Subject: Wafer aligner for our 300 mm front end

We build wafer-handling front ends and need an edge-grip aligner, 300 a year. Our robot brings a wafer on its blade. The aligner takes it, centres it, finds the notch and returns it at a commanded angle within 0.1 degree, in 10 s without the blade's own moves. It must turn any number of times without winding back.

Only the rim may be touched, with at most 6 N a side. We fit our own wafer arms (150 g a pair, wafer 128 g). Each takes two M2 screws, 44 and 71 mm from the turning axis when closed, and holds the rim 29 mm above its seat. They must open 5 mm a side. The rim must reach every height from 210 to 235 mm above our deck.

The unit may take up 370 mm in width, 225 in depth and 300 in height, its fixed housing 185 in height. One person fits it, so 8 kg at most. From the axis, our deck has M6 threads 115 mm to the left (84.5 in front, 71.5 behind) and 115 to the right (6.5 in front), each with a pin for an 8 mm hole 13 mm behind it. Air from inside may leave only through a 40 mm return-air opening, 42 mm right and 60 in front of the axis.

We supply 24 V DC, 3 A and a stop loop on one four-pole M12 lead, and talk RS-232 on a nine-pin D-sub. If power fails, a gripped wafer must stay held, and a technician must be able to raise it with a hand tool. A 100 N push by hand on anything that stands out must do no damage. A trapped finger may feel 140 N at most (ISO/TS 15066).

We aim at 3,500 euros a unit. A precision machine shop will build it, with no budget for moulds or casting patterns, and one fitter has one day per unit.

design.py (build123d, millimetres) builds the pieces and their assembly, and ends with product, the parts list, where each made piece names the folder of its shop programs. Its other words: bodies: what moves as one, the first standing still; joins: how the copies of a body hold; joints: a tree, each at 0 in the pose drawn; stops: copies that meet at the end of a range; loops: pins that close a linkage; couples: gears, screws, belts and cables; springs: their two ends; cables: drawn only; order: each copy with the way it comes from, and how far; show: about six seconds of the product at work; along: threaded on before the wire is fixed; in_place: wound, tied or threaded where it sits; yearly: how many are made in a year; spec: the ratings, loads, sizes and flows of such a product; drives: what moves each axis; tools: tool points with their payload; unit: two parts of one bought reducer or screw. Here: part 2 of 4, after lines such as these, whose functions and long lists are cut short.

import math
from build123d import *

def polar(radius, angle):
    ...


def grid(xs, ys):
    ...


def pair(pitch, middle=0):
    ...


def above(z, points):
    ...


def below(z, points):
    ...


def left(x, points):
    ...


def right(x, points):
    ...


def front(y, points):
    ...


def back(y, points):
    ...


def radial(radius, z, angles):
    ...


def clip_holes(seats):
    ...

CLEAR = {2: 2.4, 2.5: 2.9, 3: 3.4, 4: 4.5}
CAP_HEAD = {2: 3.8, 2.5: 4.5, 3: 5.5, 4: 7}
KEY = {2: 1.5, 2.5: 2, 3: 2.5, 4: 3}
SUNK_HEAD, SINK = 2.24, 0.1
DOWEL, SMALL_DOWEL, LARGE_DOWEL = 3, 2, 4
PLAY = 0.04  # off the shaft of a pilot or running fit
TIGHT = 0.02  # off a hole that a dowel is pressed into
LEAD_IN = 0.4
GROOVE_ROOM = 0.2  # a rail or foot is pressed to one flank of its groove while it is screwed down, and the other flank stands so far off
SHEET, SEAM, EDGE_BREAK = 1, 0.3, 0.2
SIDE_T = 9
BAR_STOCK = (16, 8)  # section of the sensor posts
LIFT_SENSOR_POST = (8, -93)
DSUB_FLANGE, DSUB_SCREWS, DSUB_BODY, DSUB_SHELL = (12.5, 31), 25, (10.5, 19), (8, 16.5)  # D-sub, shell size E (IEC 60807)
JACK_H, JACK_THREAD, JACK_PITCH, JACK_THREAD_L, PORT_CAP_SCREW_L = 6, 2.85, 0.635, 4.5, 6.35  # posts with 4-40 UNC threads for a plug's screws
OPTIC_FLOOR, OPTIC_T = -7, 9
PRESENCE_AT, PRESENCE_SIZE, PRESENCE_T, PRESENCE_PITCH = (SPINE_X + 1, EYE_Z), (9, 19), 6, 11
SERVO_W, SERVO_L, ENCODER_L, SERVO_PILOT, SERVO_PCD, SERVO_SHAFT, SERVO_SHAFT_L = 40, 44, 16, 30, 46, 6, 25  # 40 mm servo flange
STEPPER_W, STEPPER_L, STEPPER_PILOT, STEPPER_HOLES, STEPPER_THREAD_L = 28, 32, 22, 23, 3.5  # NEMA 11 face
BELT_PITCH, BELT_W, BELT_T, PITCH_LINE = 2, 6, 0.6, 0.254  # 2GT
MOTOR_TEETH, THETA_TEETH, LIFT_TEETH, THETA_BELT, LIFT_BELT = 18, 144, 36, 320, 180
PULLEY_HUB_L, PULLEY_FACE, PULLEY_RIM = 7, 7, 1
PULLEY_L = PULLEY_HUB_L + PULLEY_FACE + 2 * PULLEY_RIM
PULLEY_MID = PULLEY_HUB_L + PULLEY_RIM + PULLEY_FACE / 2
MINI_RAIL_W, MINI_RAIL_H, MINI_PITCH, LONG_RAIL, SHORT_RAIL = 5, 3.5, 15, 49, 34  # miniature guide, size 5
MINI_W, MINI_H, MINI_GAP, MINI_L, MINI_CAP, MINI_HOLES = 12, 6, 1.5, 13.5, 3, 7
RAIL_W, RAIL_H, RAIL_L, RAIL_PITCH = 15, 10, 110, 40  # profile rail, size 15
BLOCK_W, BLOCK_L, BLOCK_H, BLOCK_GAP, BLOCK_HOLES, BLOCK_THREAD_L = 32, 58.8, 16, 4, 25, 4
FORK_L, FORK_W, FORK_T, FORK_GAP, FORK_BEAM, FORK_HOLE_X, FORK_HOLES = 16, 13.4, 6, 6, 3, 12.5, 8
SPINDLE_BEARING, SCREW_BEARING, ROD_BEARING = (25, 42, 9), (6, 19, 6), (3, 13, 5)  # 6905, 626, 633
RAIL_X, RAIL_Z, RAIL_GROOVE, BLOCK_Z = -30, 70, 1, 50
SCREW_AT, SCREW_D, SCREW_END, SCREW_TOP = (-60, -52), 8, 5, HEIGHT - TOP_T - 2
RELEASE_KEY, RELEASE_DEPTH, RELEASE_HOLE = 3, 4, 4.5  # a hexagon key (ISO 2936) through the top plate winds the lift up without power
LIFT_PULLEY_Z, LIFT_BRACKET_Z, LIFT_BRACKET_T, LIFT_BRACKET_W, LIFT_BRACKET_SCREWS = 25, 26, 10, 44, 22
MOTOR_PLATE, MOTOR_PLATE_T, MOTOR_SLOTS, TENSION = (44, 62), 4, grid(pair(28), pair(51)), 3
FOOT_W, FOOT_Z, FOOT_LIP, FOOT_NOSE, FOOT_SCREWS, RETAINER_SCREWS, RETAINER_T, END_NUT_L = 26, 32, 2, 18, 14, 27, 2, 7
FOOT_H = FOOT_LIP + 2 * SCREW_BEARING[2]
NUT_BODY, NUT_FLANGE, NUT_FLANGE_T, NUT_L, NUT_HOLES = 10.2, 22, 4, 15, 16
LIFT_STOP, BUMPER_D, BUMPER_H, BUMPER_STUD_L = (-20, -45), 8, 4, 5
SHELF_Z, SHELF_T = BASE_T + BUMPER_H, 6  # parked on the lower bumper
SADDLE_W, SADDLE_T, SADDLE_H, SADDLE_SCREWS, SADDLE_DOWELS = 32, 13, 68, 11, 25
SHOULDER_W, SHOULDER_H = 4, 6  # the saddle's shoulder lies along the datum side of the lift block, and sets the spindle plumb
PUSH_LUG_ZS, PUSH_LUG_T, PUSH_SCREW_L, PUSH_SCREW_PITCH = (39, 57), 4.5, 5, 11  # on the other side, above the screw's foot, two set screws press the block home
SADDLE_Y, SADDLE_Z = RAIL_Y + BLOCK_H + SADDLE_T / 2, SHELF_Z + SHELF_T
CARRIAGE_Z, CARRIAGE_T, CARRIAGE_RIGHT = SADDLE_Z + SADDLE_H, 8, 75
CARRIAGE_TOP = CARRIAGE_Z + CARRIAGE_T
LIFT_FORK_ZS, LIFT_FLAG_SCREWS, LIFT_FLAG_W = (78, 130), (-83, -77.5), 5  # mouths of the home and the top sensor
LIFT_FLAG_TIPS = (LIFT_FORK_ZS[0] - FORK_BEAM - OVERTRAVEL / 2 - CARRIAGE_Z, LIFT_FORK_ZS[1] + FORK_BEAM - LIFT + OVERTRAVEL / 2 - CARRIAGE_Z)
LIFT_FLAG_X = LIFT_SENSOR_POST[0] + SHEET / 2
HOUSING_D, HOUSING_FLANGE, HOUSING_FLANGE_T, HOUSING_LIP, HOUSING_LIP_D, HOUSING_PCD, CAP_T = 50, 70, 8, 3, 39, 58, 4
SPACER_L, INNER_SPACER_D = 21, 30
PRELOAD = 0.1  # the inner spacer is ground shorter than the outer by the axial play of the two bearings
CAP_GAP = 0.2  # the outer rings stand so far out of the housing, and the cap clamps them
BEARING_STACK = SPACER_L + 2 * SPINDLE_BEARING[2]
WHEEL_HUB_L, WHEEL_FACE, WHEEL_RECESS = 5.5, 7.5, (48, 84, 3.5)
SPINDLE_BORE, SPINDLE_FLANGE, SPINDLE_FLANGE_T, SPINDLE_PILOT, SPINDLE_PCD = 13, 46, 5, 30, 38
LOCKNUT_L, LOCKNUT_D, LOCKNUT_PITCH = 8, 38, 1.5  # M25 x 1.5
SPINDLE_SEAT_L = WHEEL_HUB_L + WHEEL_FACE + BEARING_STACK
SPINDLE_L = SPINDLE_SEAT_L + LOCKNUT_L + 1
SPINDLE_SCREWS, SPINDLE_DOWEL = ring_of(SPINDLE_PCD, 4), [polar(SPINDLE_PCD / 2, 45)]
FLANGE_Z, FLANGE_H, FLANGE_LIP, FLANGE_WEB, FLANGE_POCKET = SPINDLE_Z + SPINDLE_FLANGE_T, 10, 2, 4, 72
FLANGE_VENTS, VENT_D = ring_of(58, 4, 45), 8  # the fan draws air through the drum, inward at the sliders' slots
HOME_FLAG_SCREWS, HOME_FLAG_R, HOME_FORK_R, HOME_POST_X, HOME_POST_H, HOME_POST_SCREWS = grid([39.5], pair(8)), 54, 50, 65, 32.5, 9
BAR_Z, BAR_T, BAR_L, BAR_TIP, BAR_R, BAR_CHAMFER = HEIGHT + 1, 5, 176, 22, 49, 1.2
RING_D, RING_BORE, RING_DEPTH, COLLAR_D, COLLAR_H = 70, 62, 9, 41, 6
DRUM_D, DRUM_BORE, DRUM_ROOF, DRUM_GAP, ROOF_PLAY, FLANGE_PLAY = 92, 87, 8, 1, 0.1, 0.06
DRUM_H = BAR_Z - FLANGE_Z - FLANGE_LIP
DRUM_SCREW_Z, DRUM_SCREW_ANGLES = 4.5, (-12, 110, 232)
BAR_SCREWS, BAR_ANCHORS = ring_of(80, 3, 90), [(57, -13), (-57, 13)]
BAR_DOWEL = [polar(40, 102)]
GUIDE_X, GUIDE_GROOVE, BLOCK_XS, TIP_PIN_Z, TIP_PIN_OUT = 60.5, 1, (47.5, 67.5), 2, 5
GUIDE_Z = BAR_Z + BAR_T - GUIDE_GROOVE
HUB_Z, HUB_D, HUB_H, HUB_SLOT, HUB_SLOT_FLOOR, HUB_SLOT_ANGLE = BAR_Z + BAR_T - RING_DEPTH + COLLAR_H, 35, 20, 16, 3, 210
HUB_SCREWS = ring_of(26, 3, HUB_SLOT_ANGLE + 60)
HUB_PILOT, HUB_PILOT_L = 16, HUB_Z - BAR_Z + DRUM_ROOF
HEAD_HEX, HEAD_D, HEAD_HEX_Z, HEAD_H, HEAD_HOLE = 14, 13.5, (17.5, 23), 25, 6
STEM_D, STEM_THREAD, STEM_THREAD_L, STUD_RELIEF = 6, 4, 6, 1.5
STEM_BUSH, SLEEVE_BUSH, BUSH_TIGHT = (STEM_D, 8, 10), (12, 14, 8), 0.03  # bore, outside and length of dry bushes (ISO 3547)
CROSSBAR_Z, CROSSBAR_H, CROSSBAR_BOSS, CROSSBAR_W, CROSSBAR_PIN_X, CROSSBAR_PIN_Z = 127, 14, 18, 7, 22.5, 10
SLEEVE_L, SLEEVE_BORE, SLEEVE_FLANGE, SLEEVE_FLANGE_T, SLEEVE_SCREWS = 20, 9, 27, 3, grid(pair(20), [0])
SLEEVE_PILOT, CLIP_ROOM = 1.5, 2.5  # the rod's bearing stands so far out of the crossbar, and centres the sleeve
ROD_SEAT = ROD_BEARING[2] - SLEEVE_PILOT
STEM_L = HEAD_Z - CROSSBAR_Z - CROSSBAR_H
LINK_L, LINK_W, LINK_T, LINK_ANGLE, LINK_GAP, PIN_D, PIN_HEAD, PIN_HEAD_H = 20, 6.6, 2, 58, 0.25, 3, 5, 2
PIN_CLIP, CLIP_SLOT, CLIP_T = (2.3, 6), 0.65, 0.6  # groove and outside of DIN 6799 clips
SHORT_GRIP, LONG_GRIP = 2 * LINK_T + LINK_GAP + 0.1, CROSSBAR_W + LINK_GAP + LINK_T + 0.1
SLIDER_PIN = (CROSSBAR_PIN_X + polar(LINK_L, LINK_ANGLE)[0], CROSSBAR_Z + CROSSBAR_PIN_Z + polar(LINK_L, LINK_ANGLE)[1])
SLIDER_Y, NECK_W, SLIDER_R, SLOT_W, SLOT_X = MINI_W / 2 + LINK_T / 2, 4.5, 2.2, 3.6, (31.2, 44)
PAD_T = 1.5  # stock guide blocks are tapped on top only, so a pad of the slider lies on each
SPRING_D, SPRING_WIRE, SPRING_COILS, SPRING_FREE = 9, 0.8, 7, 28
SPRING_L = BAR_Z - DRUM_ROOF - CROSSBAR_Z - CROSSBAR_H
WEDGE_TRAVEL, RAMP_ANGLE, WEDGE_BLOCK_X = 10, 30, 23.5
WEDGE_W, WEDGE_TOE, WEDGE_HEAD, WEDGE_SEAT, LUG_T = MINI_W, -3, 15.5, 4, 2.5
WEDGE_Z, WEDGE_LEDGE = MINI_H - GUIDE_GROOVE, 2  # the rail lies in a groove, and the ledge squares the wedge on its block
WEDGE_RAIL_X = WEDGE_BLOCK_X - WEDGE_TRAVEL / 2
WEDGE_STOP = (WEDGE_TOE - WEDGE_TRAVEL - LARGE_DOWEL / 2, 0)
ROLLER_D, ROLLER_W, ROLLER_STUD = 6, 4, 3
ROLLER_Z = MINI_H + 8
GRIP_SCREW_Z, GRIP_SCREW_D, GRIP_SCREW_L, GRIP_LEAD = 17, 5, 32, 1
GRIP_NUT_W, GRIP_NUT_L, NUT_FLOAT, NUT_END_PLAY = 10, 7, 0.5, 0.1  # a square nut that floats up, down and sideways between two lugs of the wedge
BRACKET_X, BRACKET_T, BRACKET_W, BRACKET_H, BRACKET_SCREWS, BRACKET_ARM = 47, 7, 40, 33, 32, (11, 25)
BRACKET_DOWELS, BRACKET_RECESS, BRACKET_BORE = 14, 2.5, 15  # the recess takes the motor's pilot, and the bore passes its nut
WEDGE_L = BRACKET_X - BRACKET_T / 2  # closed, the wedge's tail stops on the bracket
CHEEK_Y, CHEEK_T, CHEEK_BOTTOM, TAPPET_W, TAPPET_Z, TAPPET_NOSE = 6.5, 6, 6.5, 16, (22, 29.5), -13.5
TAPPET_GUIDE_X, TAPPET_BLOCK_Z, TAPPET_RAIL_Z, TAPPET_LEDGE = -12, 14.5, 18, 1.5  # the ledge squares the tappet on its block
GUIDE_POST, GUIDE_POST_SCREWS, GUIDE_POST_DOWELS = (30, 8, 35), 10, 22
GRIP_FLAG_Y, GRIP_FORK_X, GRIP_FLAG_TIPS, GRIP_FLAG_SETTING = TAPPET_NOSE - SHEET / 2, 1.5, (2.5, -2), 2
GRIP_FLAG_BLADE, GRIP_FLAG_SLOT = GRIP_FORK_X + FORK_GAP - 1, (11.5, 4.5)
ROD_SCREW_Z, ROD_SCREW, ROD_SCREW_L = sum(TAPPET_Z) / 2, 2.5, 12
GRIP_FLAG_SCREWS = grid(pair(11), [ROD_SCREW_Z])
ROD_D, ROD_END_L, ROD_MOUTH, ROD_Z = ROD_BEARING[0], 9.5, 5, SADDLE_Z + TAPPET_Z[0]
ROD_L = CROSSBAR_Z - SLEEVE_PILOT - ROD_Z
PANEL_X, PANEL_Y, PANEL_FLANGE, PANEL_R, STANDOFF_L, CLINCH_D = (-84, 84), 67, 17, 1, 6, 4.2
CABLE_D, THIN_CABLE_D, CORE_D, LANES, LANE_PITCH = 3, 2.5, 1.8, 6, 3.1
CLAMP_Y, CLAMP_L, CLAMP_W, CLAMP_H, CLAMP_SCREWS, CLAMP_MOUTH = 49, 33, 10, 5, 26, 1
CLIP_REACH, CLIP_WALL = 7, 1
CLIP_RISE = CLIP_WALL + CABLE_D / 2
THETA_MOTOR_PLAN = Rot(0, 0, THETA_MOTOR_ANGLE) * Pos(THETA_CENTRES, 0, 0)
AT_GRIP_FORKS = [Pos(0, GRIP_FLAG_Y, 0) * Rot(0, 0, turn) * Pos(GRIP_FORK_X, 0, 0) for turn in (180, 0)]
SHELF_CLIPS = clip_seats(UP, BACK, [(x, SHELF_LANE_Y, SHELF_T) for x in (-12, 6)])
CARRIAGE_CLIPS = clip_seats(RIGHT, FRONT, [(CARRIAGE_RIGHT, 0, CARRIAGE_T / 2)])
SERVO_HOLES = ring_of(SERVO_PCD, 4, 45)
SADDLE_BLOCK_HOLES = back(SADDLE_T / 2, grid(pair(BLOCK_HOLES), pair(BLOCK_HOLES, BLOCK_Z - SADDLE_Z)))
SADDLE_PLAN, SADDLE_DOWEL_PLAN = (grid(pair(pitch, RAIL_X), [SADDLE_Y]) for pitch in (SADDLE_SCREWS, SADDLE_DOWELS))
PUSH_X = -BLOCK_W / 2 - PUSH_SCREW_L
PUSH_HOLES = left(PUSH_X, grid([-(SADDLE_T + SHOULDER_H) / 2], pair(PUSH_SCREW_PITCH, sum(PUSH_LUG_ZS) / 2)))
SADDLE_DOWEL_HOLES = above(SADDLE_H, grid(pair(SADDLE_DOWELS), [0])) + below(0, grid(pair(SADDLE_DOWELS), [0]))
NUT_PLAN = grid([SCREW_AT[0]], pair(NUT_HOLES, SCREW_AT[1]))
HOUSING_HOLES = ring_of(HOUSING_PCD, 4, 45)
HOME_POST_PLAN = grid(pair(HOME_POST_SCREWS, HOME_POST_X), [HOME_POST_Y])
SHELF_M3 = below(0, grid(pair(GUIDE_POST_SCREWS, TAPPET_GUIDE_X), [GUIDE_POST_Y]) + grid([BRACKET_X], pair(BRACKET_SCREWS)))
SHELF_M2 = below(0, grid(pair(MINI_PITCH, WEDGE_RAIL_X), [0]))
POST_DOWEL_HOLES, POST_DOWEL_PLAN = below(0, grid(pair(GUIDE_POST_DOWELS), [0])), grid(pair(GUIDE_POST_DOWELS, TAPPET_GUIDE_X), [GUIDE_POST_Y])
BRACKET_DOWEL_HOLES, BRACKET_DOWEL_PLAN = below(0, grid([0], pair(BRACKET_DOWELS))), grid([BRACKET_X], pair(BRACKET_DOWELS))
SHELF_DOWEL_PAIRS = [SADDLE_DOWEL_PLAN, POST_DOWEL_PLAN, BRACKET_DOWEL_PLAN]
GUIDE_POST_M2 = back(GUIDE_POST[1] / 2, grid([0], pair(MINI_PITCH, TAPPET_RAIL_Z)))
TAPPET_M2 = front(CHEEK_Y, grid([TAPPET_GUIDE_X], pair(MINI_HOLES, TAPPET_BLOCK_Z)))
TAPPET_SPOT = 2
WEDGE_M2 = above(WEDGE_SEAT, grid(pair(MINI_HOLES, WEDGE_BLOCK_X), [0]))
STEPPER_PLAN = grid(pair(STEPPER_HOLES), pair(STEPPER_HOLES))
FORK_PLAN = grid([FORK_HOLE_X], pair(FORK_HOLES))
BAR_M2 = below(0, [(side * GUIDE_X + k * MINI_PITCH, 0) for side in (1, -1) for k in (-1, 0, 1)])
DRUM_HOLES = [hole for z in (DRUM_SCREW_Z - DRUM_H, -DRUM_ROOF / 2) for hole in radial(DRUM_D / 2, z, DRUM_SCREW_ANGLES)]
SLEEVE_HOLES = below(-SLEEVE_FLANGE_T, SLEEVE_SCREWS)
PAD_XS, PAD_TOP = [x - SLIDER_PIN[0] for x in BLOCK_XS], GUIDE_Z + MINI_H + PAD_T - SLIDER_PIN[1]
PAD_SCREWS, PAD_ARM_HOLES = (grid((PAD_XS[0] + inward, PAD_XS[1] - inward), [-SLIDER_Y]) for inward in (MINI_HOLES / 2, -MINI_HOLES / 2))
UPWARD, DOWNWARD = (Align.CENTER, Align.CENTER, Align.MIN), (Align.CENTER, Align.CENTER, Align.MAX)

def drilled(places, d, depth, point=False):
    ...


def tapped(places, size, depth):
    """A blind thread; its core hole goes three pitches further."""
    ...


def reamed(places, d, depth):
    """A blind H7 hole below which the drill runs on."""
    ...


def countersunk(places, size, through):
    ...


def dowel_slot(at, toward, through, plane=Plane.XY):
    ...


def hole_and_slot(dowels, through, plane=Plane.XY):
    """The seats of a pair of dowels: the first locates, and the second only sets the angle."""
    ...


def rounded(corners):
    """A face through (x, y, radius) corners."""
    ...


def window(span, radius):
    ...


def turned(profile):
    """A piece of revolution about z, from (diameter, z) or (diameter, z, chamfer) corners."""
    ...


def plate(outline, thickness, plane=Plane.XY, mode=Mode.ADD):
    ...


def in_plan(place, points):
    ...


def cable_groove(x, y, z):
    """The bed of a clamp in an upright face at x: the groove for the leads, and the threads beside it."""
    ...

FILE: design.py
def make_saddle():
    """The carriage's moment goes into the block by the foot of the shoulder and the set screws, not by friction."""
    with BuildPart() as saddle:
        seat, side, outer, (low, high) = Plane.XZ.offset(SADDLE_T / 2), -SADDLE_W / 2, BLOCK_W / 2 + SHOULDER_W, PUSH_LUG_ZS
        plate(rounded([
            (side, 0, 0), (outer, 0, 0), (outer, SADDLE_H, 0), (side, SADDLE_H, 0),
            (side, high + PUSH_SCREW_L, 5.5), (PUSH_X, high, 0), (PUSH_X, low, 0), (side, low - PUSH_SCREW_L, 5.5),
        ]), SADDLE_T, seat.offset(-SADDLE_T))
        plate(window(((BLOCK_W / 2, outer), (0, SADDLE_H)), 0), SHOULDER_H, seat)
        plate(window(((PUSH_X, PUSH_X + PUSH_LUG_T), PUSH_LUG_ZS), 0), SHOULDER_H, seat)
        drilled(PUSH_HOLES, 3, PUSH_LUG_T)
        drilled(SADDLE_BLOCK_HOLES, CLEAR[3], SADDLE_T)
        ends = grid(pair(SADDLE_SCREWS), [0])
        tapped(above(SADDLE_H, ends) + below(0, ends), 4, 9.5)
        reamed(SADDLE_DOWEL_HOLES, DOWEL - TIGHT, 5.5)
    return saddle.part


def make_carriage_plate():
    with BuildPart() as carriage:
        jaw, side, tip, throat, rear = SERVO_W / 2 + 0.5, MOTOR_PLATE[1] / 2, SERVO_W / 2, -SERVO_W / 2 - TENSION, HOUSING_FLANGE / 2
        fork = in_plan(THETA_MOTOR_PLAN, [(tip, -side), (tip, -jaw), (throat, -jaw), (throat, jaw), (tip, jaw), (tip, side)])
        plate(rounded([
            (-74, -70, 5), (LIFT_FLAG_X, -70, 4.5), (LIFT_FLAG_X, fork[0][1], 0.5), *[(*corner, r) for corner, r in zip(fork, (2, 2, 4.5, 4.5, 2, 2))],
            (CARRIAGE_RIGHT, -28, 10), (CARRIAGE_RIGHT, 14, 3), (44, 14, 10), (23, rear, 10), (-rear, rear, 12), (-rear, -22, 10), (-74, -38, 5),
        ]), CARRIAGE_T)
        drilled(above(CARRIAGE_T, [(0, 0)]), HOUSING_D, CARRIAGE_T)
        drilled(above(CARRIAGE_T, [SCREW_AT]), NUT_BODY + 0.3, CARRIAGE_T)
        drilled(above(CARRIAGE_T, HOUSING_HOLES + in_plan(THETA_MOTOR_PLAN, MOTOR_SLOTS)), 4, CARRIAGE_T)
        drilled(above(CARRIAGE_T, SADDLE_PLAN), CLEAR[4], CARRIAGE_T)
        drilled(above(CARRIAGE_T, NUT_PLAN + HOME_POST_PLAN), CLEAR[3], CARRIAGE_T)
        hole_and_slot(SADDLE_DOWEL_PLAN, CARRIAGE_T)
        tapped(left(LIFT_FLAG_X, grid(LIFT_FLAG_SCREWS, [CARRIAGE_T / 2])), 2, 5)
        tapped(clip_holes(CARRIAGE_CLIPS), 3, 5)
    return carriage.part


def make_lift_flag():
    with BuildPart() as flag:
        y0, y1, (low, high) = LIFT_SENSOR_POST[1] + BAR_STOCK[1] / 2 + 1, LIFT_FLAG_SCREWS[1] + 3, LIFT_FLAG_TIPS
        blade = y0 + LIFT_FLAG_W
        plate(rounded([(y0, low, 0.5), (blade, low, 0.5), (blade, -3, 1), (y1, 0, 1), (y1, CARRIAGE_T, 1), (blade, CARRIAGE_T, 1), (blade, high, 0.5), (y0, high, 0.5)]), SHEET, Plane.YZ)
        drilled(left(0, grid(LIFT_FLAG_SCREWS, [CARRIAGE_T / 2])), CLEAR[2], SHEET)
    return flag.part


# Spindle
HOUSING_BOTTOM, HOUSING_TOP = HOUSING_FLANGE_T - BEARING_STACK - HOUSING_LIP, HOUSING_FLANGE_T - CAP_GAP
HOUSING_PROFILE = [
    (HOUSING_LIP_D, HOUSING_BOTTOM), (HOUSING_D - PLAY, HOUSING_BOTTOM, 1), (HOUSING_D - PLAY, 0), (HOUSING_FLANGE, 0, LEAD_IN), (HOUSING_FLANGE, HOUSING_TOP, LEAD_IN),
    (SPINDLE_BEARING[1], HOUSING_TOP, 0.5), (SPINDLE_BEARING[1], HOUSING_BOTTOM + HOUSING_LIP), (HOUSING_LIP_D, HOUSING_BOTTOM + HOUSING_LIP),
]


def make_bearing_housing():
    with BuildPart() as housing:
        add(turned(HOUSING_PROFILE))
        drilled(above(HOUSING_TOP, HOUSING_HOLES), CLEAR[4], HOUSING_TOP)
    return housing.part


def bush_profile(bore, outside, length, edge=0.3):
    return [(bore, 0, edge), (outside, 0, edge), (outside, length, edge), (bore, length, edge)]


CAP_PROFILE = bush_profile(HOUSING_LIP_D, HOUSING_FLANGE, CAP_T)
OUTER_SPACER_PROFILE = bush_profile(HOUSING_LIP_D - 1, SPINDLE_BEARING[1] - 0.1, SPACER_L)
INNER_SPACER_PROFILE = bush_profile(SPINDLE_BEARING[0] + 0.1, INNER_SPACER_D, SPACER_L - PRELOAD)


def make_bearing_cap():
    with BuildPart() as cap:
        add(turned(CAP_PROFILE))
        countersunk(above(CAP_T, HOUSING_HOLES), 4, CAP_T)
    return cap.part


def make_outer_spacer():
    return turned(OUTER_SPACER_PROFILE)


def make_inner_spacer():
    return turned(INNER_SPACER_PROFILE)


SPINDLE_D, SPINDLE_TOP = SPINDLE_BEARING[0], SPINDLE_FLANGE_T + FLANGE_WEB
BUSH_SEAT_Z = SPINDLE_TOP - SLEEVE_BUSH[2]
SPINDLE_RELIEF = (SPINDLE_D - 2.2, -SPINDLE_SEAT_L - 2, -SPINDLE_SEAT_L + 1)  # diameter, from, to
SPINDLE_PROFILE = [
    (SPINDLE_BORE, -SPINDLE_L, LEAD_IN), (SPINDLE_D, -SPINDLE_L, 1), (SPINDLE_D, SPINDLE_RELIEF[1]), SPINDLE_RELIEF[:2], SPINDLE_RELIEF[::2], (SPINDLE_D, SPINDLE_RELIEF[2]),
    (SPINDLE_D, 0), (SPINDLE_FLANGE, 0, LEAD_IN), (SPINDLE_FLANGE, SPINDLE_FLANGE_T, LEAD_IN), (SPINDLE_PILOT - PLAY, SPINDLE_FLANGE_T), (SPINDLE_PILOT - PLAY, SPINDLE_TOP, 0.5),
    (SLEEVE_BUSH[1], SPINDLE_TOP, LEAD_IN), (SLEEVE_BUSH[1], BUSH_SEAT_Z), (SPINDLE_BORE, BUSH_SEAT_Z),
]


def make_spindle():
    with BuildPart() as spindle:
        add(turned(SPINDLE_PROFILE))
        drilled(above(SPINDLE_FLANGE_T, SPINDLE_SCREWS), CLEAR[3], SPINDLE_FLANGE_T)
        drilled(above(SPINDLE_FLANGE_T, SPINDLE_DOWEL), DOWEL - TIGHT, SPINDLE_FLANGE_T)
    return spindle.part


FLANGE_PROFILE = [
    (SPINDLE_PILOT, 0, 0.5), (DRUM_D, 0, LEAD_IN), (DRUM_D, FLANGE_LIP), (DRUM_BORE - FLANGE_PLAY, FLANGE_LIP), (DRUM_BORE - FLANGE_PLAY, FLANGE_H, 0.8),
    (FLANGE_POCKET, FLANGE_H, LEAD_IN), (FLANGE_POCKET, FLANGE_WEB), (SPINDLE_PILOT, FLANGE_WEB),
]


def make_rotor_flange():
    with BuildPart() as flange:
        add(turned(FLANGE_PROFILE))
        drilled(above(FLANGE_WEB, SPINDLE_SCREWS), CLEAR[3], FLANGE_WEB)
        dowel_slot(SPINDLE_DOWEL[0], (0, 0), FLANGE_WEB)  # the pilot centres the flange, and the dowel only clocks it
        drilled(above(FLANGE_WEB, FLANGE_VENTS), VENT_D, FLANGE_WEB)
        drilled(radial(DRUM_BORE / 2, FLANGE_LIP + DRUM_SCREW_Z, DRUM_SCREW_ANGLES), 3, 9)
        tapped(below(0, HOME_FLAG_SCREWS), 2, 5)
    return flange.part


def make_home_flag():
    with BuildPart() as flag:
        x = HOME_FLAG_SCREWS[0][0]
        plate(rounded([(x - 4, -7.5, 1), (x + 4, -7.5, 1), (x + 6, -2, 1), (HOME_FLAG_R, -2, 0.5), (HOME_FLAG_R, 2, 0.5), (x + 6, 2, 1), (x + 4, 7.5, 1), (x - 4, 7.5, 1)]), SHEET)
        drilled(above(SHEET, HOME_FLAG_SCREWS), CLEAR[2], SHEET)
    return flag.part


def make_home_sensor_post():
    with BuildPart() as post:
        Box(*BAR_STOCK, HOME_POST_H, align=UPWARD)
        drilled(back(BAR_STOCK[1] / 2, grid([HOME_FORK_R + FORK_HOLE_X - HOME_POST_X], pair(FORK_HOLES, FLANGE_Z - SHEET / 2 - CARRIAGE_TOP))), 3, BAR_STOCK[1])
        tapped(below(0, grid(pair(HOME_POST_SCREWS), [0])), 3, 9)
    return post.part


# Rotor
RING_FLOOR = BAR_T - RING_DEPTH
DRUM_PROFILE = [(DRUM_BORE, -DRUM_H, 0.5), (DRUM_D, -DRUM_H, 0.3), (DRUM_D, 0, 0.3), (DRUM_BORE, 0, 0.5)]
ROOF_PROFILE = [
    (HUB_PILOT, -DRUM_ROOF), (DRUM_BORE - ROOF_PLAY, -DRUM_ROOF, 0.5), (DRUM_BORE - ROOF_PLAY, 0, 0.3), (RING_D - PLAY, 0), (RING_D - PLAY, BAR_T, 0.3), (HUB_PILOT, BAR_T),
]


def slider_slots(z0, z1, end):
    with BuildSketch(mode=Mode.PRIVATE) as slots:
        with Locations(*grid(pair(SLOT_X[0] + end), [SLIDER_Y])):
            SlotOverall(end - SLOT_X[0], SLOT_W)
    plate(slots.sketch, z1 - z0, Plane.XY.offset(z0), Mode.SUBTRACT)


def make_drum():
    """A tube that carries the rotor and fills the top plate's opening at any lift. It goes on last, over the finished linkage."""
    with BuildPart() as drum:
        add(turned(DRUM_PROFILE))
        countersunk(DRUM_HOLES, 3, 4)
    return drum.part


def make_drum_roof():
    """Its top is the dark ring round the hub."""
    with BuildPart() as roof:
        add(turned(ROOF_PROFILE))
        drilled(above(BAR_T, [(0, 0)]), RING_BORE, RING_DEPTH - COLLAR_H)
        with BuildSketch(Plane.XY.offset(RING_FLOOR)):
            Circle(RING_BORE / 2)
            Circle(COLLAR_D / 2, mode=Mode.SUBTRACT)
        extrude(amount=COLLAR_H, mode=Mode.SUBTRACT)
        slider_slots(-DRUM_ROOF, BAR_T, DRUM_D / 2)
        drilled(above(0, BAR_SCREWS), CLEAR[3], DRUM_ROOF)
        drilled(above(0, BAR_DOWEL), DOWEL - TIGHT, DRUM_ROOF)
        drilled(above(RING_FLOOR + COLLAR_H, HUB_SCREWS), CLEAR[3], HUB_PILOT_L)
        tapped(radial(DRUM_BORE / 2, -DRUM_ROOF / 2, DRUM_SCREW_ANGLES), 3, 6.5)
    return roof.part


def make_diamond_bar():
    with BuildPart() as bar:
        x, y = BAR_L / 2, BAR_TIP / 2
        lean = math.asin(BAR_R / math.hypot(x, y)) - math.atan2(y, x)
        apex = BAR_R / math.cos(lean)
        plate(rounded([(0, -apex, BAR_R), (x, -y, 2), (x, y, 2), (0, apex, BAR_R), (-x, y, 2), (-x, -y, 2)]), BAR_T)
        chamfer(bar.edges().group_by(Axis.Z)[-1], BAR_CHAMFER)
        drilled(above(BAR_T, [(0, 0)]), RING_D, BAR_T)
        with Locations((0, GROOVE_ROOM / 2, BAR_T)):  # the front flank is the datum of both rails
            Box(BAR_L, MINI_RAIL_W + GROOVE_ROOM, GUIDE_GROOVE, align=DOWNWARD, mode=Mode.SUBTRACT)
        slider_slots(0, BAR_T, SLOT_X[1])
        drilled(above(BAR_T, BAR_SCREWS + BAR_ANCHORS), 3, BAR_T)
        drilled(above(BAR_T, BAR_DOWEL), DOWEL, BAR_T)
        countersunk(BAR_M2, 2, BAR_T)
        reamed(right(x, [(0, TIP_PIN_Z)]) + left(-x, [(0, TIP_PIN_Z)]), SMALL_DOWEL - TIGHT, 5.5)
    return bar.part


HUB_PROFILE = [(STEM_BUSH[1], -HUB_PILOT_L, 0.3), (HUB_PILOT - PLAY, -HUB_PILOT_L, 0.5), (HUB_PILOT - PLAY, 0), (HUB_D, 0, 0.3), (HUB_D, HUB_H, 0.8), (STEM_BUSH[1], HUB_H)]


def make_hub():
    with BuildPart() as hub:
        add(turned(HUB_PROFILE))
        with BuildSketch(Plane.XY.offset(HUB_SLOT_FLOOR)):
            with Locations(polar(HUB_D / 2, HUB_SLOT_ANGLE)):
                SlotCenterToCenter(HUB_D, HUB_SLOT, rotation=HUB_SLOT_ANGLE)
        extrude(amount=HUB_H, mode=Mode.SUBTRACT)
        tapped(above(HUB_H, HUB_SCREWS) + below(0, HUB_SCREWS), 3, 7)
    return hub.part


def stud_end(z, way):
    """Profile of an M4 end with its relief, from the shoulder at z."""
    return [(STEM_THREAD - 1, z), (STEM_THREAD - 1, z + way * STUD_RELIEF), (STEM_THREAD, z + way * STUD_RELIEF), (STEM_THREAD, z + way * STEM_THREAD_L, 0.5), (0, z + way * STEM_THREAD_L)]


STEM_PROFILE = [
    *stud_end(-STEM_L, -1)[::-1], (STEM_D - PLAY, -STEM_L, 0.3), (STEM_D - PLAY, 0), (HEAD_D, 0, LEAD_IN), (HEAD_D, HEAD_HEX_Z[0]),
    (HEAD_HEX + 3, HEAD_HEX_Z[0] + 1), (HEAD_HEX + 3, HEAD_HEX_Z[1] - 1), (HEAD_D, HEAD_HEX_Z[1]), (HEAD_D, HEAD_H, 1), (0, HEAD_H),
]


def make_stem():
    """The hexagon fitting on the hub and the stem that guides the crossbar."""
    with BuildPart() as stem:
        add(turned(STEM_PROFILE))
        with BuildSketch():
            RegularPolygon(HEAD_HEX / 2, 6, major_radius=False)
        extrude(amount=STEM_L + HEAD_H, both=True, mode=Mode.INTERSECT)
        drilled(above(HEAD_H, [(0, 0)]), HEAD_HOLE, 6, point=True)
    return stem.part


def make_crossbar():
    with BuildPart() as crossbar:
        with BuildSketch() as plan:
            Circle(CROSSBAR_BOSS / 2)
            Rectangle(2 * CROSSBAR_PIN_X + 8, CROSSBAR_W)
            fillet(plan.vertices().filter_by(lambda v: abs(v.X) < CROSSBAR_BOSS and abs(v.Y) > 1), 4.5)
        extrude(amount=CROSSBAR_H)
        drilled(below(0, [(0, 0)]), ROD_BEARING[1], ROD_SEAT)
        drilled(below(0, [(0, 0)]), ROD_BEARING[1] - 3, ROD_SEAT + CLIP_ROOM)
        drilled(below(0, [(0, 0)]), STEM_THREAD, CROSSBAR_H)
        tapped(below(0, SLEEVE_SCREWS), 2, 6)
        drilled(back(CROSSBAR_W / 2, grid(pair(2 * CROSSBAR_PIN_X), [CROSSBAR_PIN_Z])), PIN_D, CROSSBAR_W)
    return crossbar.part


SLEEVE_PROFILE = [
    (SLEEVE_BORE, -SLEEVE_L, 0.2), (SLEEVE_BUSH[0] - PLAY, -SLEEVE_L, 0.8), (SLEEVE_BUSH[0] - PLAY, -SLEEVE_FLANGE_T), (SLEEVE_FLANGE, -SLEEVE_FLANGE_T, 0.3), (SLEEVE_FLANGE, 0, 0.3),
    (ROD_BEARING[1], 0, 0.3), (ROD_BEARING[1], -SLEEVE_PILOT), (SLEEVE_BORE, -SLEEVE_PILOT),
]


def make_guide_sleeve():
    """Shuts the rod's bearing into the crossbar, and is the crossbar's lower guide."""
    with BuildPart() as sleeve:
        add(turned(SLEEVE_PROFILE))
        countersunk(SLEEVE_HOLES, 2, SLEEVE_FLANGE_T)
    return sleeve.part


def make_link():
    with BuildPart() as link:
        with BuildSketch():
            with Locations((LINK_L / 2, 0)):
                SlotCenterToCenter(LINK_L, LINK_W)
        extrude(amount=LINK_T)
        drilled(above(LINK_T, [(0, 0), (LINK_L, 0)]), PIN_D, LINK_T)
    return link.part


def pin_profile(grip):
    d, groove = PIN_D - PLAY, -grip - CLIP_SLOT
    return [(0, groove - 1.2), (d, groove - 1.2, 0.5), (d, groove), (PIN_CLIP[0], groove), (PIN_CLIP[0], -grip), (d, -grip), (d, 0), (PIN_HEAD, 0), (PIN_HEAD, PIN_HEAD_H), (0, PIN_HEAD_H)]


def make_short_pin():
    return turned(pin_profile(SHORT_GRIP))


def make_long_pin():
    return turned(pin_profile(LONG_GRIP))


def make_slider():
    """Ties the two guide blocks of the right wing together by their inner holes, and reaches down through the bar to its link. The outer holes take the wafer arm."""
    with BuildPart() as slider:
        r, end, low = LINK_W / 2, PAD_XS[1] + MINI_L / 2, GUIDE_Z + MINI_GAP - SLIDER_PIN[1]
        neck = r - NECK_W
        plate(rounded([
            (-r, -r, r - 0.1), (r, -r, r - 0.1), (r, low, SLIDER_R), (end, low, 1), (end, PAD_TOP, 0), (neck, PAD_TOP, 3), (neck, r, SLIDER_R), (-r, -neck, 2),
        ]), LINK_T, Plane.XZ.offset(-LINK_T / 2))
        with Locations(*[(x, -SLIDER_Y, PAD_TOP) for x in PAD_XS]):
            Box(MINI_L, MINI_W, PAD_T, align=DOWNWARD)
        drilled(back(LINK_T / 2, [(0, 0)]), PIN_D, LINK_T)
        countersunk(above(PAD_TOP, PAD_SCREWS), 2, PAD_T)
        drilled(above(PAD_TOP, PAD_ARM_HOLES), CLEAR[2], PAD_T)
    return slider.part


def make_left_slider():
    with BuildPart() as slider:
        mirror(make_slider(), about=Plane.YZ)
    return slider.part

def make_grip_spring():
    return turned([(SPRING_D - 2 * SPRING_WIRE, 0), (SPRING_D, 0), (SPRING_D, SPRING_L), (SPRING_D - 2 * SPRING_WIRE, SPRING_L)])


# Grip drive
ROD_GROOVES = [(ROD_L - CLIP_SLOT, ROD_L), (ROD_L + ROD_BEARING[2], ROD_L + ROD_BEARING[2] + CLIP_SLOT)]
ROD_TIP = ROD_GROOVES[1][1] + 1.2
ROD_PROFILE = [
    (0, 0), (ROD_D - PLAY, 0, 0.6), (ROD_D - PLAY, ROD_END_L), (ROD_D, ROD_END_L),
    *[corner for low, high in ROD_GROOVES for corner in ((ROD_D, low), (PIN_CLIP[0], low), (PIN_CLIP[0], high), (ROD_D, high))],
    (ROD_D, ROD_TIP, 0.3), (0, ROD_TIP),
]


def make_push_rod():
    """Pushes the crossbar and does not guide it: it is so slender that a tappet 0.3 off the axis loads the bushes with only 1.2 N.
    A set screw locks its foot in the tappet once the slides are closed and the roller lies on the wedge."""
    return turned(ROD_PROFILE)


def make_grip_shelf():
    with BuildPart() as shelf:
        x0, x1, y0 = RAIL_X - SADDLE_W / 2, BRACKET_X + BRACKET_T / 2 + 2, SADDLE_Y - SADDLE_T / 2
        plate(rounded([(x0, y0, 2), (-10, y0, 5), (24, -24, 10), (x1, -24, 3), (x1, 28, 3), (-29, 28, 3), (-29, -29, 10), (x0, -46, 5)]), SHELF_T)
        countersunk(below(0, SADDLE_PLAN), 4, SHELF_T)
        countersunk(SHELF_M3, 3, SHELF_T)
        countersunk(SHELF_M2, 2, SHELF_T)
        with BuildSketch():
            with Locations((GRIP_FLAG_BLADE / 2, GRIP_FLAG_Y)):
                SlotOverall(*GRIP_FLAG_SLOT)
        extrude(amount=SHELF_T, mode=Mode.SUBTRACT)
        with BuildSketch(Plane.XY.offset(SHELF_T)):
            with Locations((WEDGE_RAIL_X, -GROOVE_ROOM / 2)):  # the rear flank is the datum, as is the wedge's ledge
                SlotCenterToCenter(SHORT_RAIL + 1, MINI_RAIL_W + GROOVE_ROOM)
        extrude(amount=-GUIDE_GROOVE, mode=Mode.SUBTRACT)
        drilled(above(SHELF_T, [WEDGE_STOP]), LARGE_DOWEL - TIGHT, SHELF_T)
        for dowels in SHELF_DOWEL_PAIRS:
            hole_and_slot(dowels, SHELF_T)
        drilled(above(SHELF_T, [hole for fork in AT_GRIP_FORKS for hole in in_plan(fork, FORK_PLAN)]) + clip_holes(SHELF_CLIPS), 3, SHELF_T)
    return shelf.part


def make_guide_post():
    with BuildPart() as post:
        Box(*GUIDE_POST, align=UPWARD)
        with Locations((-GROOVE_ROOM / 2, -GUIDE_POST[1] / 2, 0)):  # the right flank is the datum, as is the tappet's ledge
            Box(MINI_RAIL_W + GROOVE_ROOM, 2 * GUIDE_GROOVE, GUIDE_POST[2], align=UPWARD, mode=Mode.SUBTRACT)
        countersunk(GUIDE_POST_M2, 2, GUIDE_POST[1])
        reamed(POST_DOWEL_HOLES, DOWEL - TIGHT, 5.5)
        tapped(below(0, grid(pair(GUIDE_POST_SCREWS), [0])), 3, 7.5)
    return post.part


def make_stepper_bracket():
    """Carries the grip motor, and on its arm the clamp of the carriage's cables."""
    with BuildPart() as bracket:
        side, end, (low, high) = BRACKET_W / 2, CLAMP_Y + CLAMP_L / 2, BRACKET_ARM
        plate(rounded([
            (-side, 0, 0), (side, 0, 0), (side, low, 5.5), (end, low, 1), (end, high, 1), (side, high, 5.5), (side, BRACKET_H, 2), (-side, BRACKET_H, 2),
        ]), BRACKET_T, Plane.YZ.offset(-BRACKET_T / 2))
        cable_groove(-BRACKET_T / 2, CLAMP_Y, (low + high) / 2)
        drilled(right(BRACKET_T / 2, [(0, GRIP_SCREW_Z)]), STEPPER_PILOT, BRACKET_RECESS)
        drilled(right(BRACKET_T / 2, [(0, GRIP_SCREW_Z)]), BRACKET_BORE, BRACKET_T)
        drilled(right(BRACKET_T / 2, [(y, z + GRIP_SCREW_Z) for y, z in STEPPER_PLAN]), CLEAR[2.5], BRACKET_T)
        tapped(below(0, grid([0], pair(BRACKET_SCREWS))), 3, 7.5)
        reamed(BRACKET_DOWEL_HOLES, DOWEL - TIGHT, 5.5)
    return bracket.part


LUG_AXIS = GRIP_SCREW_Z - WEDGE_Z
LUG_TOP, CAGE_FLOOR = LUG_AXIS + GRIP_NUT_W / 2, LUG_AXIS - GRIP_NUT_W / 2 - NUT_FLOAT
CAGE_X = (WEDGE_L - LUG_T - GRIP_NUT_L - NUT_END_PLAY, WEDGE_L - LUG_T)


def ramp(x):
    """Height of the ramp on which the roller lies."""
    return ROLLER_Z - WEDGE_Z + (polar(x, RAMP_ANGLE)[1] - ROLLER_D / 2) / polar(1, RAMP_ANGLE)[0]


def wedge_body(stock):
    """Only the ramp is hardened; the lugs stay tough. stock: left on the ramp for grinding."""
    with BuildPart(mode=Mode.PRIVATE) as body:
        lug, crest = CAGE_X[0] - LUG_T, WEDGE_HEAD - 2
        side = rounded([
            (WEDGE_TOE, 0, 0), (WEDGE_L, 0, 0), (WEDGE_L, LUG_TOP, 1), (lug, LUG_TOP, 1), (lug, WEDGE_SEAT, 2.2), (WEDGE_HEAD, WEDGE_SEAT, 2.2),
            (WEDGE_HEAD, ramp(crest), 1), (crest - stock / math.tan(math.radians(RAMP_ANGLE)), ramp(crest), 0), (WEDGE_TOE, ramp(WEDGE_TOE) + stock, 0),
        ])
        plate(side, WEDGE_W, Plane.XZ.offset(-WEDGE_W / 2))
        plate(window((pair(MINI_L, WEDGE_BLOCK_X), (-WEDGE_LEDGE, WEDGE_SEAT)), 1), WEDGE_LEDGE, Plane.XZ.offset(-WEDGE_W / 2 - WEDGE_LEDGE))
    return body.part


def make_wedge(stock=0):
    """The open ramp can only push the slides apart: the spring alone closes them on a wafer.
    The two forked lugs take only the nut's thrust, and the floor between them keeps it from turning."""
    with BuildPart() as wedge:
        add(wedge_body(stock))
        fork = GRIP_SCREW_D + 2 * NUT_FLOAT
        plate(window((CAGE_X, (CAGE_FLOOR, LUG_TOP)), 0), WEDGE_W, Plane.XZ.offset(-WEDGE_W / 2), Mode.SUBTRACT)
        plate(window((pair(fork), (LUG_AXIS - fork / 2, LUG_TOP)), 0), WEDGE_L - CAGE_X[0] + LUG_T, Plane.YZ.offset(CAGE_X[0] - LUG_T), Mode.SUBTRACT)
        drilled(WEDGE_M2, CLEAR[2], WEDGE_SEAT)
    return wedge.part


def make_tappet():
    with BuildPart() as tappet:
        rear, side = Plane.XZ.offset(-CHEEK_Y - CHEEK_T), TAPPET_W / 2
        plate(window(((TAPPET_GUIDE_X - 5, side), (CHEEK_BOTTOM, TAPPET_Z[1])), 1), CHEEK_T, rear)
        plate(window(((-side, side), TAPPET_Z), 1), CHEEK_Y + CHEEK_T - TAPPET_NOSE, rear)
        plate(window(((TAPPET_GUIDE_X + MINI_W / 2, side), (CHEEK_BOTTOM, TAPPET_Z[1])), 1), TAPPET_LEDGE, rear.offset(-TAPPET_LEDGE))
        drilled(TAPPET_M2, CLEAR[2], CHEEK_T)
        drilled(TAPPET_M2, CAP_HEAD[2] + 0.4, TAPPET_SPOT)
        drilled(front(CHEEK_Y, [(0, ROLLER_Z)]), ROLLER_STUD, CHEEK_T + TAPPET_LEDGE)
        drilled(above(TAPPET_Z[1], [(0, 0)]), ROD_D, TAPPET_Z[1] - TAPPET_Z[0])
        with Locations((0, 0, TAPPET_Z[1])):
            Cone(0, ROD_MOUTH / 2, ROD_MOUTH / 2, align=DOWNWARD, mode=Mode.SUBTRACT)
        drilled(front(TAPPET_NOSE, [(0, ROD_SCREW_Z)]), ROD_SCREW, -TAPPET_NOSE)
        tapped(front(TAPPET_NOSE, GRIP_FLAG_SCREWS), 2, 5)
    return tappet.part


def make_grip_flag():
    """Set in its slots, its short tip clears one sensor when a wafer keeps the slides apart, its long tip the other when they are open."""
    with BuildPart() as flag:
        side, blade, (short, long), notch = TAPPET_W / 2, GRIP_FLAG_BLADE, GRIP_FLAG_TIPS, CLEAR[4] / 2
        plate(rounded([
            (-blade, short, 0.5), (0, short, 0.5), (0, long, 0.5), (blade, long, 0.5), (blade, TAPPET_Z[0] - 3, 1), (side, TAPPET_Z[0], 1),
            (side, TAPPET_Z[1], 1), (notch, TAPPET_Z[1], 0.5), (notch, TAPPET_Z[0], 2), (-notch, TAPPET_Z[0], 2), (-notch, TAPPET_Z[1], 0.5),
            (-side, TAPPET_Z[1], 1), (-side, TAPPET_Z[0], 1), (-blade, TAPPET_Z[0] - 3, 1),
        ]), SHEET, Plane.XZ)
        with BuildSketch(Plane.XZ):
            with Locations(*GRIP_FLAG_SCREWS):
                SlotCenterToCenter(GRIP_FLAG_SETTING, CLEAR[2], rotation=90)
        extrude(amount=SHEET, mode=Mode.SUBTRACT)
    return flag.part


# Standard parts
def socket_in(z, key, depth):
    with BuildSketch(mode=Mode.PRIVATE) as hexagon:
        RegularPolygon(key / 2, 6, major_radius=False)
    plate(hexagon.sketch, depth, Plane.XY.offset(z - depth), Mode.SUBTRACT)


def make_cap_screw(d, length):
    with BuildPart() as screw:
        add(turned([(0, -length), (d, -length, 0.12 * d), (d, 0), (CAP_HEAD[d], 0), (CAP_HEAD[d], d, 0.08 * d), (0, d)]))
        socket_in(d, KEY[d], 0.55 * d)
    return screw.part


def make_sunk_screw(d, length):
    with BuildPart() as screw:
        add(turned([(0, -length), (d, -length, 0.1 * d), (d, (1 - SUNK_HEAD) * d / 2), (SUNK_HEAD * d, 0), (0, 0)]))
        socket_in(0, 0.65 * d, 0.44 * d)
    return screw.part


def make_button_screw(d, length):
    with BuildPart() as screw:
        add(turned([(0, -length), (d, -length, 0.12 * d), (d, 0), (1.9 * d, 0), (1.9 * d, 0.1 * d), (1.55 * d, 0.35 * d), (0.9 * d, 0.55 * d), (0, 0.55 * d)]))
        socket_in(0.55 * d, 0.66 * d, 0.33 * d)
    return screw.part


def make_set_screw(d, length):
    with BuildPart() as screw:
        add(turned([(0, -length), (d, -length, 0.12 * d), (d, 0), (0, 0)]))
        socket_in(0, d / 2, d / 2)
    return screw.part


def make_dowel(d, length):
    return turned([(0, 0), (d, 0, d / 10), (d, length, d / 10), (0, length)])


def make_washer(bore, outside, thickness):
    return turned([(bore, 0), (outside, 0), (outside, thickness), (bore, thickness)])


def hexagon(across, z0, z1, mode=Mode.ADD):
    with BuildSketch(mode=Mode.PRIVATE) as section:
        RegularPolygon(across / 2, 6, major_radius=False)
    plate(section.sketch, z1 - z0, Plane.XY.offset(z0), mode)


def make_insert_nut():
    with BuildPart() as nut:
        add(turned([(6, 0), (10, 0), (12, 0.6), (12, 4.6), (10, 5.2), (9.4, 5.2), (8, END_NUT_L), (6, END_NUT_L)]))
        hexagon(10, 0, END_NUT_L, Mode.INTERSECT)
    return nut.part


def make_clinch_nut():
    return turned([(3, -0.9), (CLINCH_D, -0.9), (CLINCH_D, 0), (6.3, 0), (6.3, 1.5), (3, 1.5)])


def make_e_clip(groove, outside):
    with BuildPart() as clip:
        with BuildSketch():
            Circle(outside / 2)
            Circle(groove / 2, mode=Mode.SUBTRACT)
            Rectangle(outside / 2, 0.84 * groove, align=(Align.MIN, Align.CENTER), mode=Mode.SUBTRACT)
        extrude(amount=CLIP_T)
    return clip.part


def make_jack_screw():
    with BuildPart() as screw:
        hexagon(5, 0, JACK_H)
        Cylinder(1.5, 6, align=DOWNWARD)
        drilled(above(JACK_H, [(0, 0)]), JACK_THREAD, JACK_THREAD_L)
    return screw.part


def make_p_clip():
    with BuildPart() as clip:
        with BuildSketch(Plane.XZ):
            Rectangle(CLIP_REACH + 4, 2 * CLIP_WALL, align=(Align.MAX, Align.MIN))
            with Locations((0, CLIP_RISE)):
                Circle(CABLE_D / 2 + CLIP_WALL)
                Circle(CABLE_D / 2, mode=Mode.SUBTRACT)
        extrude(amount=4, both=True)
        drilled(above(2 * CLIP_WALL, [(-CLIP_REACH, 0)]), CLEAR[3], 2 * CLIP_WALL)
    return clip.part


def make_dry_bush(bore, outside, length):
    return turned(bush_profile(bore, outside + BUSH_TIGHT, length))


def make_bumper():
    return turned([(0, -BUMPER_STUD_L), (3, -BUMPER_STUD_L, 0.3), (3, 0), (BUMPER_D, 0), (BUMPER_D, BUMPER_H, 0.5), (0, BUMPER_H)])


def ring_shoulder(bore, outside):
    return bore + 0.32 * (outside - bore)


def make_inner_ring(bore, outside, width):
    return make_washer(bore, ring_shoulder(bore, outside), width)


def make_outer_ring(bore, outside, width):
    race = ring_shoulder(bore, outside) + 0.5
    return turned([(race, 0), (outside, 0, 0.3), (outside, width, 0.3), (race, width)])


def ball_row(bore, outside, width, play=0):
    """The room that a bearing's balls run in."""
    return Pos(0, 0, width / 2) * Torus((bore + outside) / 4, (0.24 * (outside - bore) + play) / 2, mode=Mode.PRIVATE)


def make_rod_inner_ring():
    """With its balls, which carry the rod's thrust; they are drawn as one ring"""
    with BuildPart() as ring:
        add([make_inner_ring(*ROD_BEARING), ball_row(*ROD_BEARING)])
    return ring.part


def make_rod_outer_ring():
    with BuildPart() as ring:
        add(make_outer_ring(*ROD_BEARING))
        add(ball_row(*ROD_BEARING, PLAY), mode=Mode.SUBTRACT)
    return ring.part


def make_locknut():
    with BuildPart() as nut:
        add(turned([(SPINDLE_D, 0), (LOCKNUT_D, 0, 0.5), (LOCKNUT_D, LOCKNUT_L - 1), (INNER_SPACER_D, LOCKNUT_L - 1), (INNER_SPACER_D, LOCKNUT_L), (SPINDLE_D, LOCKNUT_L)]))
        with PolarLocations(LOCKNUT_D / 2, 4):
            Box(4, 5, LOCKNUT_L, align=UPWARD, mode=Mode.SUBTRACT)
    return nut.part


# Bought units
def motor_case(width, z0, z1):
    with BuildSketch(mode=Mode.PRIVATE) as section:
        Rectangle(width, width)
        chamfer(section.vertices(), width / 14)
    plate(section.sketch, z1 - z0, Plane.XY.offset(z0))


def make_servo_stator():
    with BuildPart() as stator:
        motor_case(SERVO_W, -SERVO_L, 0)
        Cylinder((SERVO_PILOT - PLAY) / 2, 2.5, align=UPWARD)
        drilled(above(2.5, [(0, 0)]), SERVO_SHAFT + 0.1, SERVO_L)
        drilled(above(0, SERVO_HOLES), 4, 8)
    return stator.part


def make_servo_encoder():
    with BuildPart() as encoder:
        motor_case(SERVO_W - 2, -SERVO_L - ENCODER_L, -SERVO_L)
        chamfer(encoder.edges().group_by(Axis.Z)[0], 1)
    return encoder.part


SHAFT_FLAT = 0.5


def flat_on(d, z0, z1):
    plate(window(((d / 2 - SHAFT_FLAT, d), pair(d)), 0), z1 - z0, Plane.XY.offset(z0), Mode.SUBTRACT)


def make_servo_rotor():
    with BuildPart() as rotor:
        add(turned([(0, 3 - SERVO_L), (SERVO_SHAFT, 3 - SERVO_L), (SERVO_SHAFT, SERVO_SHAFT_L, LEAD_IN), (0, SERVO_SHAFT_L)]))
        flat_on(SERVO_SHAFT, 5, SERVO_SHAFT_L)
    return rotor.part


def tip_radius(teeth):
    return teeth * BELT_PITCH / 2 / math.pi - PITCH_LINE


def toothed(teeth, z0, z1):
    with BuildSketch(mode=Mode.PRIVATE) as wheel:
        Circle(tip_radius(teeth))
        with PolarLocations(tip_radius(teeth) - 0.2, teeth):
            Circle(0.555, mode=Mode.SUBTRACT)
    plate(wheel.sketch, z1 - z0, Plane.XY.offset(z0))


def pulley_hub(teeth):
    return max(tip_radius(teeth) + 1, 7)


def make_pulley(teeth, bore):
    with BuildPart() as pulley:
        rim = tip_radius(teeth) + 2
        Cylinder(pulley_hub(teeth), PULLEY_HUB_L, align=UPWARD)
        with Locations((0, 0, PULLEY_HUB_L), (0, 0, PULLEY_L - PULLEY_RIM)):
            Cylinder(rim, PULLEY_RIM, align=UPWARD)
        toothed(teeth, *pair(PULLEY_FACE, PULLEY_MID))
        drilled(above(PULLEY_L, [(0, 0)]), bore, PULLEY_L)
        drilled(right(rim, [(0, PULLEY_HUB_L / 2)]), 3, rim)
    return pulley.part


def make_spindle_pulley():
    with BuildPart() as pulley:
        toothed(THETA_TEETH, -WHEEL_FACE, 0)
        Cylinder(INNER_SPACER_D / 2, WHEEL_FACE + WHEEL_HUB_L, align=DOWNWARD)
        with BuildSketch(Plane.XY.offset(-WHEEL_FACE)):
            Circle(WHEEL_RECESS[1] / 2)
            Circle(WHEEL_RECESS[0] / 2, mode=Mode.SUBTRACT)
        extrude(amount=WHEEL_RECESS[2], mode=Mode.SUBTRACT)
        drilled(above(0, [(0, 0)]), SPINDLE_D, WHEEL_FACE + WHEEL_HUB_L)
        drilled(above(0, SPINDLE_SCREWS), 3, WHEEL_FACE)
        chamfer(pulley.edges().filter_by(GeomType.CIRCLE).filter_by(lambda e: abs(e.radius - SPINDLE_D / 2) < 0.01), 0.5)
    return pulley.part


def make_belt(teeth, centres):
    """The back of a toothed belt from a wheel at the origin to the motor's pulley along x; its teeth are left out"""
    with BuildPart() as belt:
        lean = math.degrees(math.acos((tip_radius(teeth) - tip_radius(MOTOR_TEETH)) / centres))
        for extra, mode in ((BELT_T, Mode.ADD), (0, Mode.SUBTRACT)):
            large, small = tip_radius(teeth) + extra, tip_radius(MOTOR_TEETH) + extra
            (ax, ay), (bx, by) = polar(large, lean), polar(small, lean)
            with BuildSketch():
                with BuildLine():
                    ThreePointArc((ax, ay), (-large, 0), (ax, -ay))
                    Line((ax, -ay), (centres + bx, -by))
                    ThreePointArc((centres + bx, -by), (centres + small, 0), (centres + bx, by))
                    Line((centres + bx, by), (ax, ay))
                make_face()
            extrude(amount=BELT_W / 2, both=True, mode=mode)
    return belt.part


SCREW_SHOULDER = FOOT_Z + FOOT_H
SCREW_TIP = LIFT_PULLEY_Z - PULLEY_L - SCREW_SHOULDER
SCREW_THREAD = (LIFT_PULLEY_Z + 1 - SCREW_SHOULDER, FOOT_LIP - FOOT_H + 1)


def make_lead_screw():
    with BuildPart() as screw:
        seat_d, top = SCREW_BEARING[0], SCREW_TOP - SCREW_SHOULDER
        add(turned([(0, SCREW_TIP), (SCREW_END, SCREW_TIP, LEAD_IN), (SCREW_END, SCREW_THREAD[0]), (seat_d, SCREW_THREAD[0]), (seat_d, 0), (SCREW_D, 0), (SCREW_D, top, 1), (0, top)]))
        flat_on(SCREW_END, SCREW_TIP, SCREW_TIP + PULLEY_L)
        socket_in(top, RELEASE_KEY, RELEASE_DEPTH)
    return screw.part


def make_lead_nut():
    with BuildPart() as nut:
        bore, top = SCREW_D + 0.1, NUT_L - NUT_FLANGE_T
        add(turned([(bore, -NUT_FLANGE_T), (NUT_FLANGE, -NUT_FLANGE_T), (NUT_FLANGE, 0), (NUT_BODY, 0), (NUT_BODY, top), (bore, top)]))
        drilled(above(0, grid([0], pair(NUT_HOLES))), 3, NUT_FLANGE_T)
    return nut.part


def make_stepper_stator():
    with BuildPart() as stator:
        motor_case(STEPPER_W, -STEPPER_L, 0)
        Cylinder((STEPPER_PILOT - PLAY) / 2, 2, align=UPWARD)
        drilled(above(2, [(0, 0)]), GRIP_SCREW_D + 0.1, STEPPER_L)
        drilled(above(0, STEPPER_PLAN), 2.5, STEPPER_THREAD_L)
    return stator.part


def make_stepper_screw():
    return turned([(0, 3 - STEPPER_L), (GRIP_SCREW_D, 3 - STEPPER_L), (GRIP_SCREW_D, GRIP_SCREW_L, 0.5), (0, GRIP_SCREW_L)])


def make_stepper_nut():
    with BuildPart() as nut:
        Box(GRIP_NUT_W, GRIP_NUT_W, GRIP_NUT_L, align=UPWARD)
        chamfer(nut.edges().filter_by(Plane.XY), LEAD_IN)
        drilled(above(GRIP_NUT_L, [(0, 0)]), GRIP_SCREW_D + 0.1, GRIP_NUT_L)
    return nut.part


def make_cam_follower():
    with BuildPart() as follower:
        face = CHEEK_Y - WEDGE_W / 2
        add(turned([(0, -CHEEK_T), (ROLLER_STUD, -CHEEK_T, 0.4), (ROLLER_STUD, 0), (5, 0), (5, face), (ROLLER_D, face, 0.2), (ROLLER_D, face + ROLLER_W, 0.2), (0, face + ROLLER_W)]))
        socket_in(face + ROLLER_W, 2, 1.5)
    return follower.part


def rail_holes(length):
    count = int(length // MINI_PITCH)
    return [((k - (count - 1) / 2) * MINI_PITCH, 0) for k in range(count)]


def make_mini_rail(length):
    with BuildPart() as rail:
        Box(length, MINI_RAIL_W, MINI_RAIL_H, align=UPWARD)
        with Locations(*[(0, y, MINI_RAIL_H - 1) for y in pair(MINI_RAIL_W)]):
            Cylinder(0.4, length, rotation=(0, 90, 0), mode=Mode.SUBTRACT)
        drilled(below(0, rail_holes(length)), 2, MINI_RAIL_H)
    return rail.part


def astride(length, width, height, gap, rail_w, rail_h):
    plate(window((pair(width), (gap, height)), 0.4) - window((pair(rail_w + 0.1), (0, rail_h + 0.05)), 0), length, Plane.YZ.offset(-length / 2))


def make_mini_block():
    with BuildPart() as block:
        astride(MINI_L, MINI_W, MINI_H, MINI_GAP, MINI_RAIL_W, MINI_RAIL_H)
        drilled(above(MINI_H, grid(pair(MINI_HOLES), [0])), 2, MINI_H - MINI_RAIL_H)
    return block.part


def make_mini_end_cap():
    with BuildPart() as cap:
        astride(MINI_CAP, MINI_W - 0.2, MINI_H - 0.2, MINI_GAP, MINI_RAIL_W, MINI_RAIL_H)
    return cap.part


def make_lift_rail():
    with BuildPart() as rail:
        Box(RAIL_L, RAIL_W, RAIL_H, align=UPWARD)
        with Locations(*[(0, y, RAIL_H - 2.5) for y in pair(RAIL_W)]):
            Cylinder(1.2, RAIL_L, rotation=(0, 90, 0), mode=Mode.SUBTRACT)
        drilled(below(0, [(k * RAIL_PITCH, 0) for k in (-1, 0, 1)]), 4, RAIL_H - 1.5)
    return rail.part


def make_lift_block():
    with BuildPart() as block:
        astride(BLOCK_L, BLOCK_W, BLOCK_H, BLOCK_GAP, RAIL_W, RAIL_H)
        drilled(above(BLOCK_H, grid(pair(BLOCK_HOLES), pair(BLOCK_HOLES))), 3, BLOCK_THREAD_L)
    return block.part


def make_fork_sensor():
    with BuildPart() as fork:
        plate(window(((0, FORK_L), pair(FORK_W)), 0.5) - window(((0, FORK_GAP), pair(FORK_GAP)), 0), FORK_T)
        drilled(above(FORK_T, FORK_PLAN), 3.2, FORK_T)
    return fork.part


def make_optic(at, size, screws):
    with BuildPart() as optic:
        plate(window((pair(size[0]), pair(size[1])), 3), OPTIC_T, Plane.XZ.offset(-OPTIC_T))
        drilled(front(0, [(x - at[0], z - at[1]) for x, z in screws]), 2, 5)
    return optic.part


def make_presence_sensor():
    with BuildPart() as sensor:
        plate(window((pair(PRESENCE_SIZE[0]), pair(PRESENCE_SIZE[1])), 3), PRESENCE_T, Plane.XZ.offset(-PRESENCE_T))
        drilled(back(PRESENCE_T, grid([0], pair(PRESENCE_PITCH))), 2.2, PRESENCE_T)
    return sensor.part


def make_d_sub():
    with BuildPart() as socket:
        plate(window((pair(DSUB_FLANGE[0]), pair(DSUB_FLANGE[1])), 1), SHEET)
        plate(window((pair(DSUB_SHELL[0]), pair(DSUB_SHELL[1])), 2.5), 6, Plane.XY.offset(SHEET))
        plate(window((pair(DSUB_BODY[0]), pair(DSUB_BODY[1])), 2.5), SIDE_T, Plane.XY.offset(-SIDE_T))
        drilled(above(SHEET, grid([0], pair(DSUB_SCREWS))), 3.1, SHEET)
        drilled(above(SHEET + 6, [(1.42, k * 2.77) for k in range(-2, 3)] + [(-1.42, (k + 0.5) * 2.77) for k in range(-2, 2)]), 1.1, 4)
    return socket.part
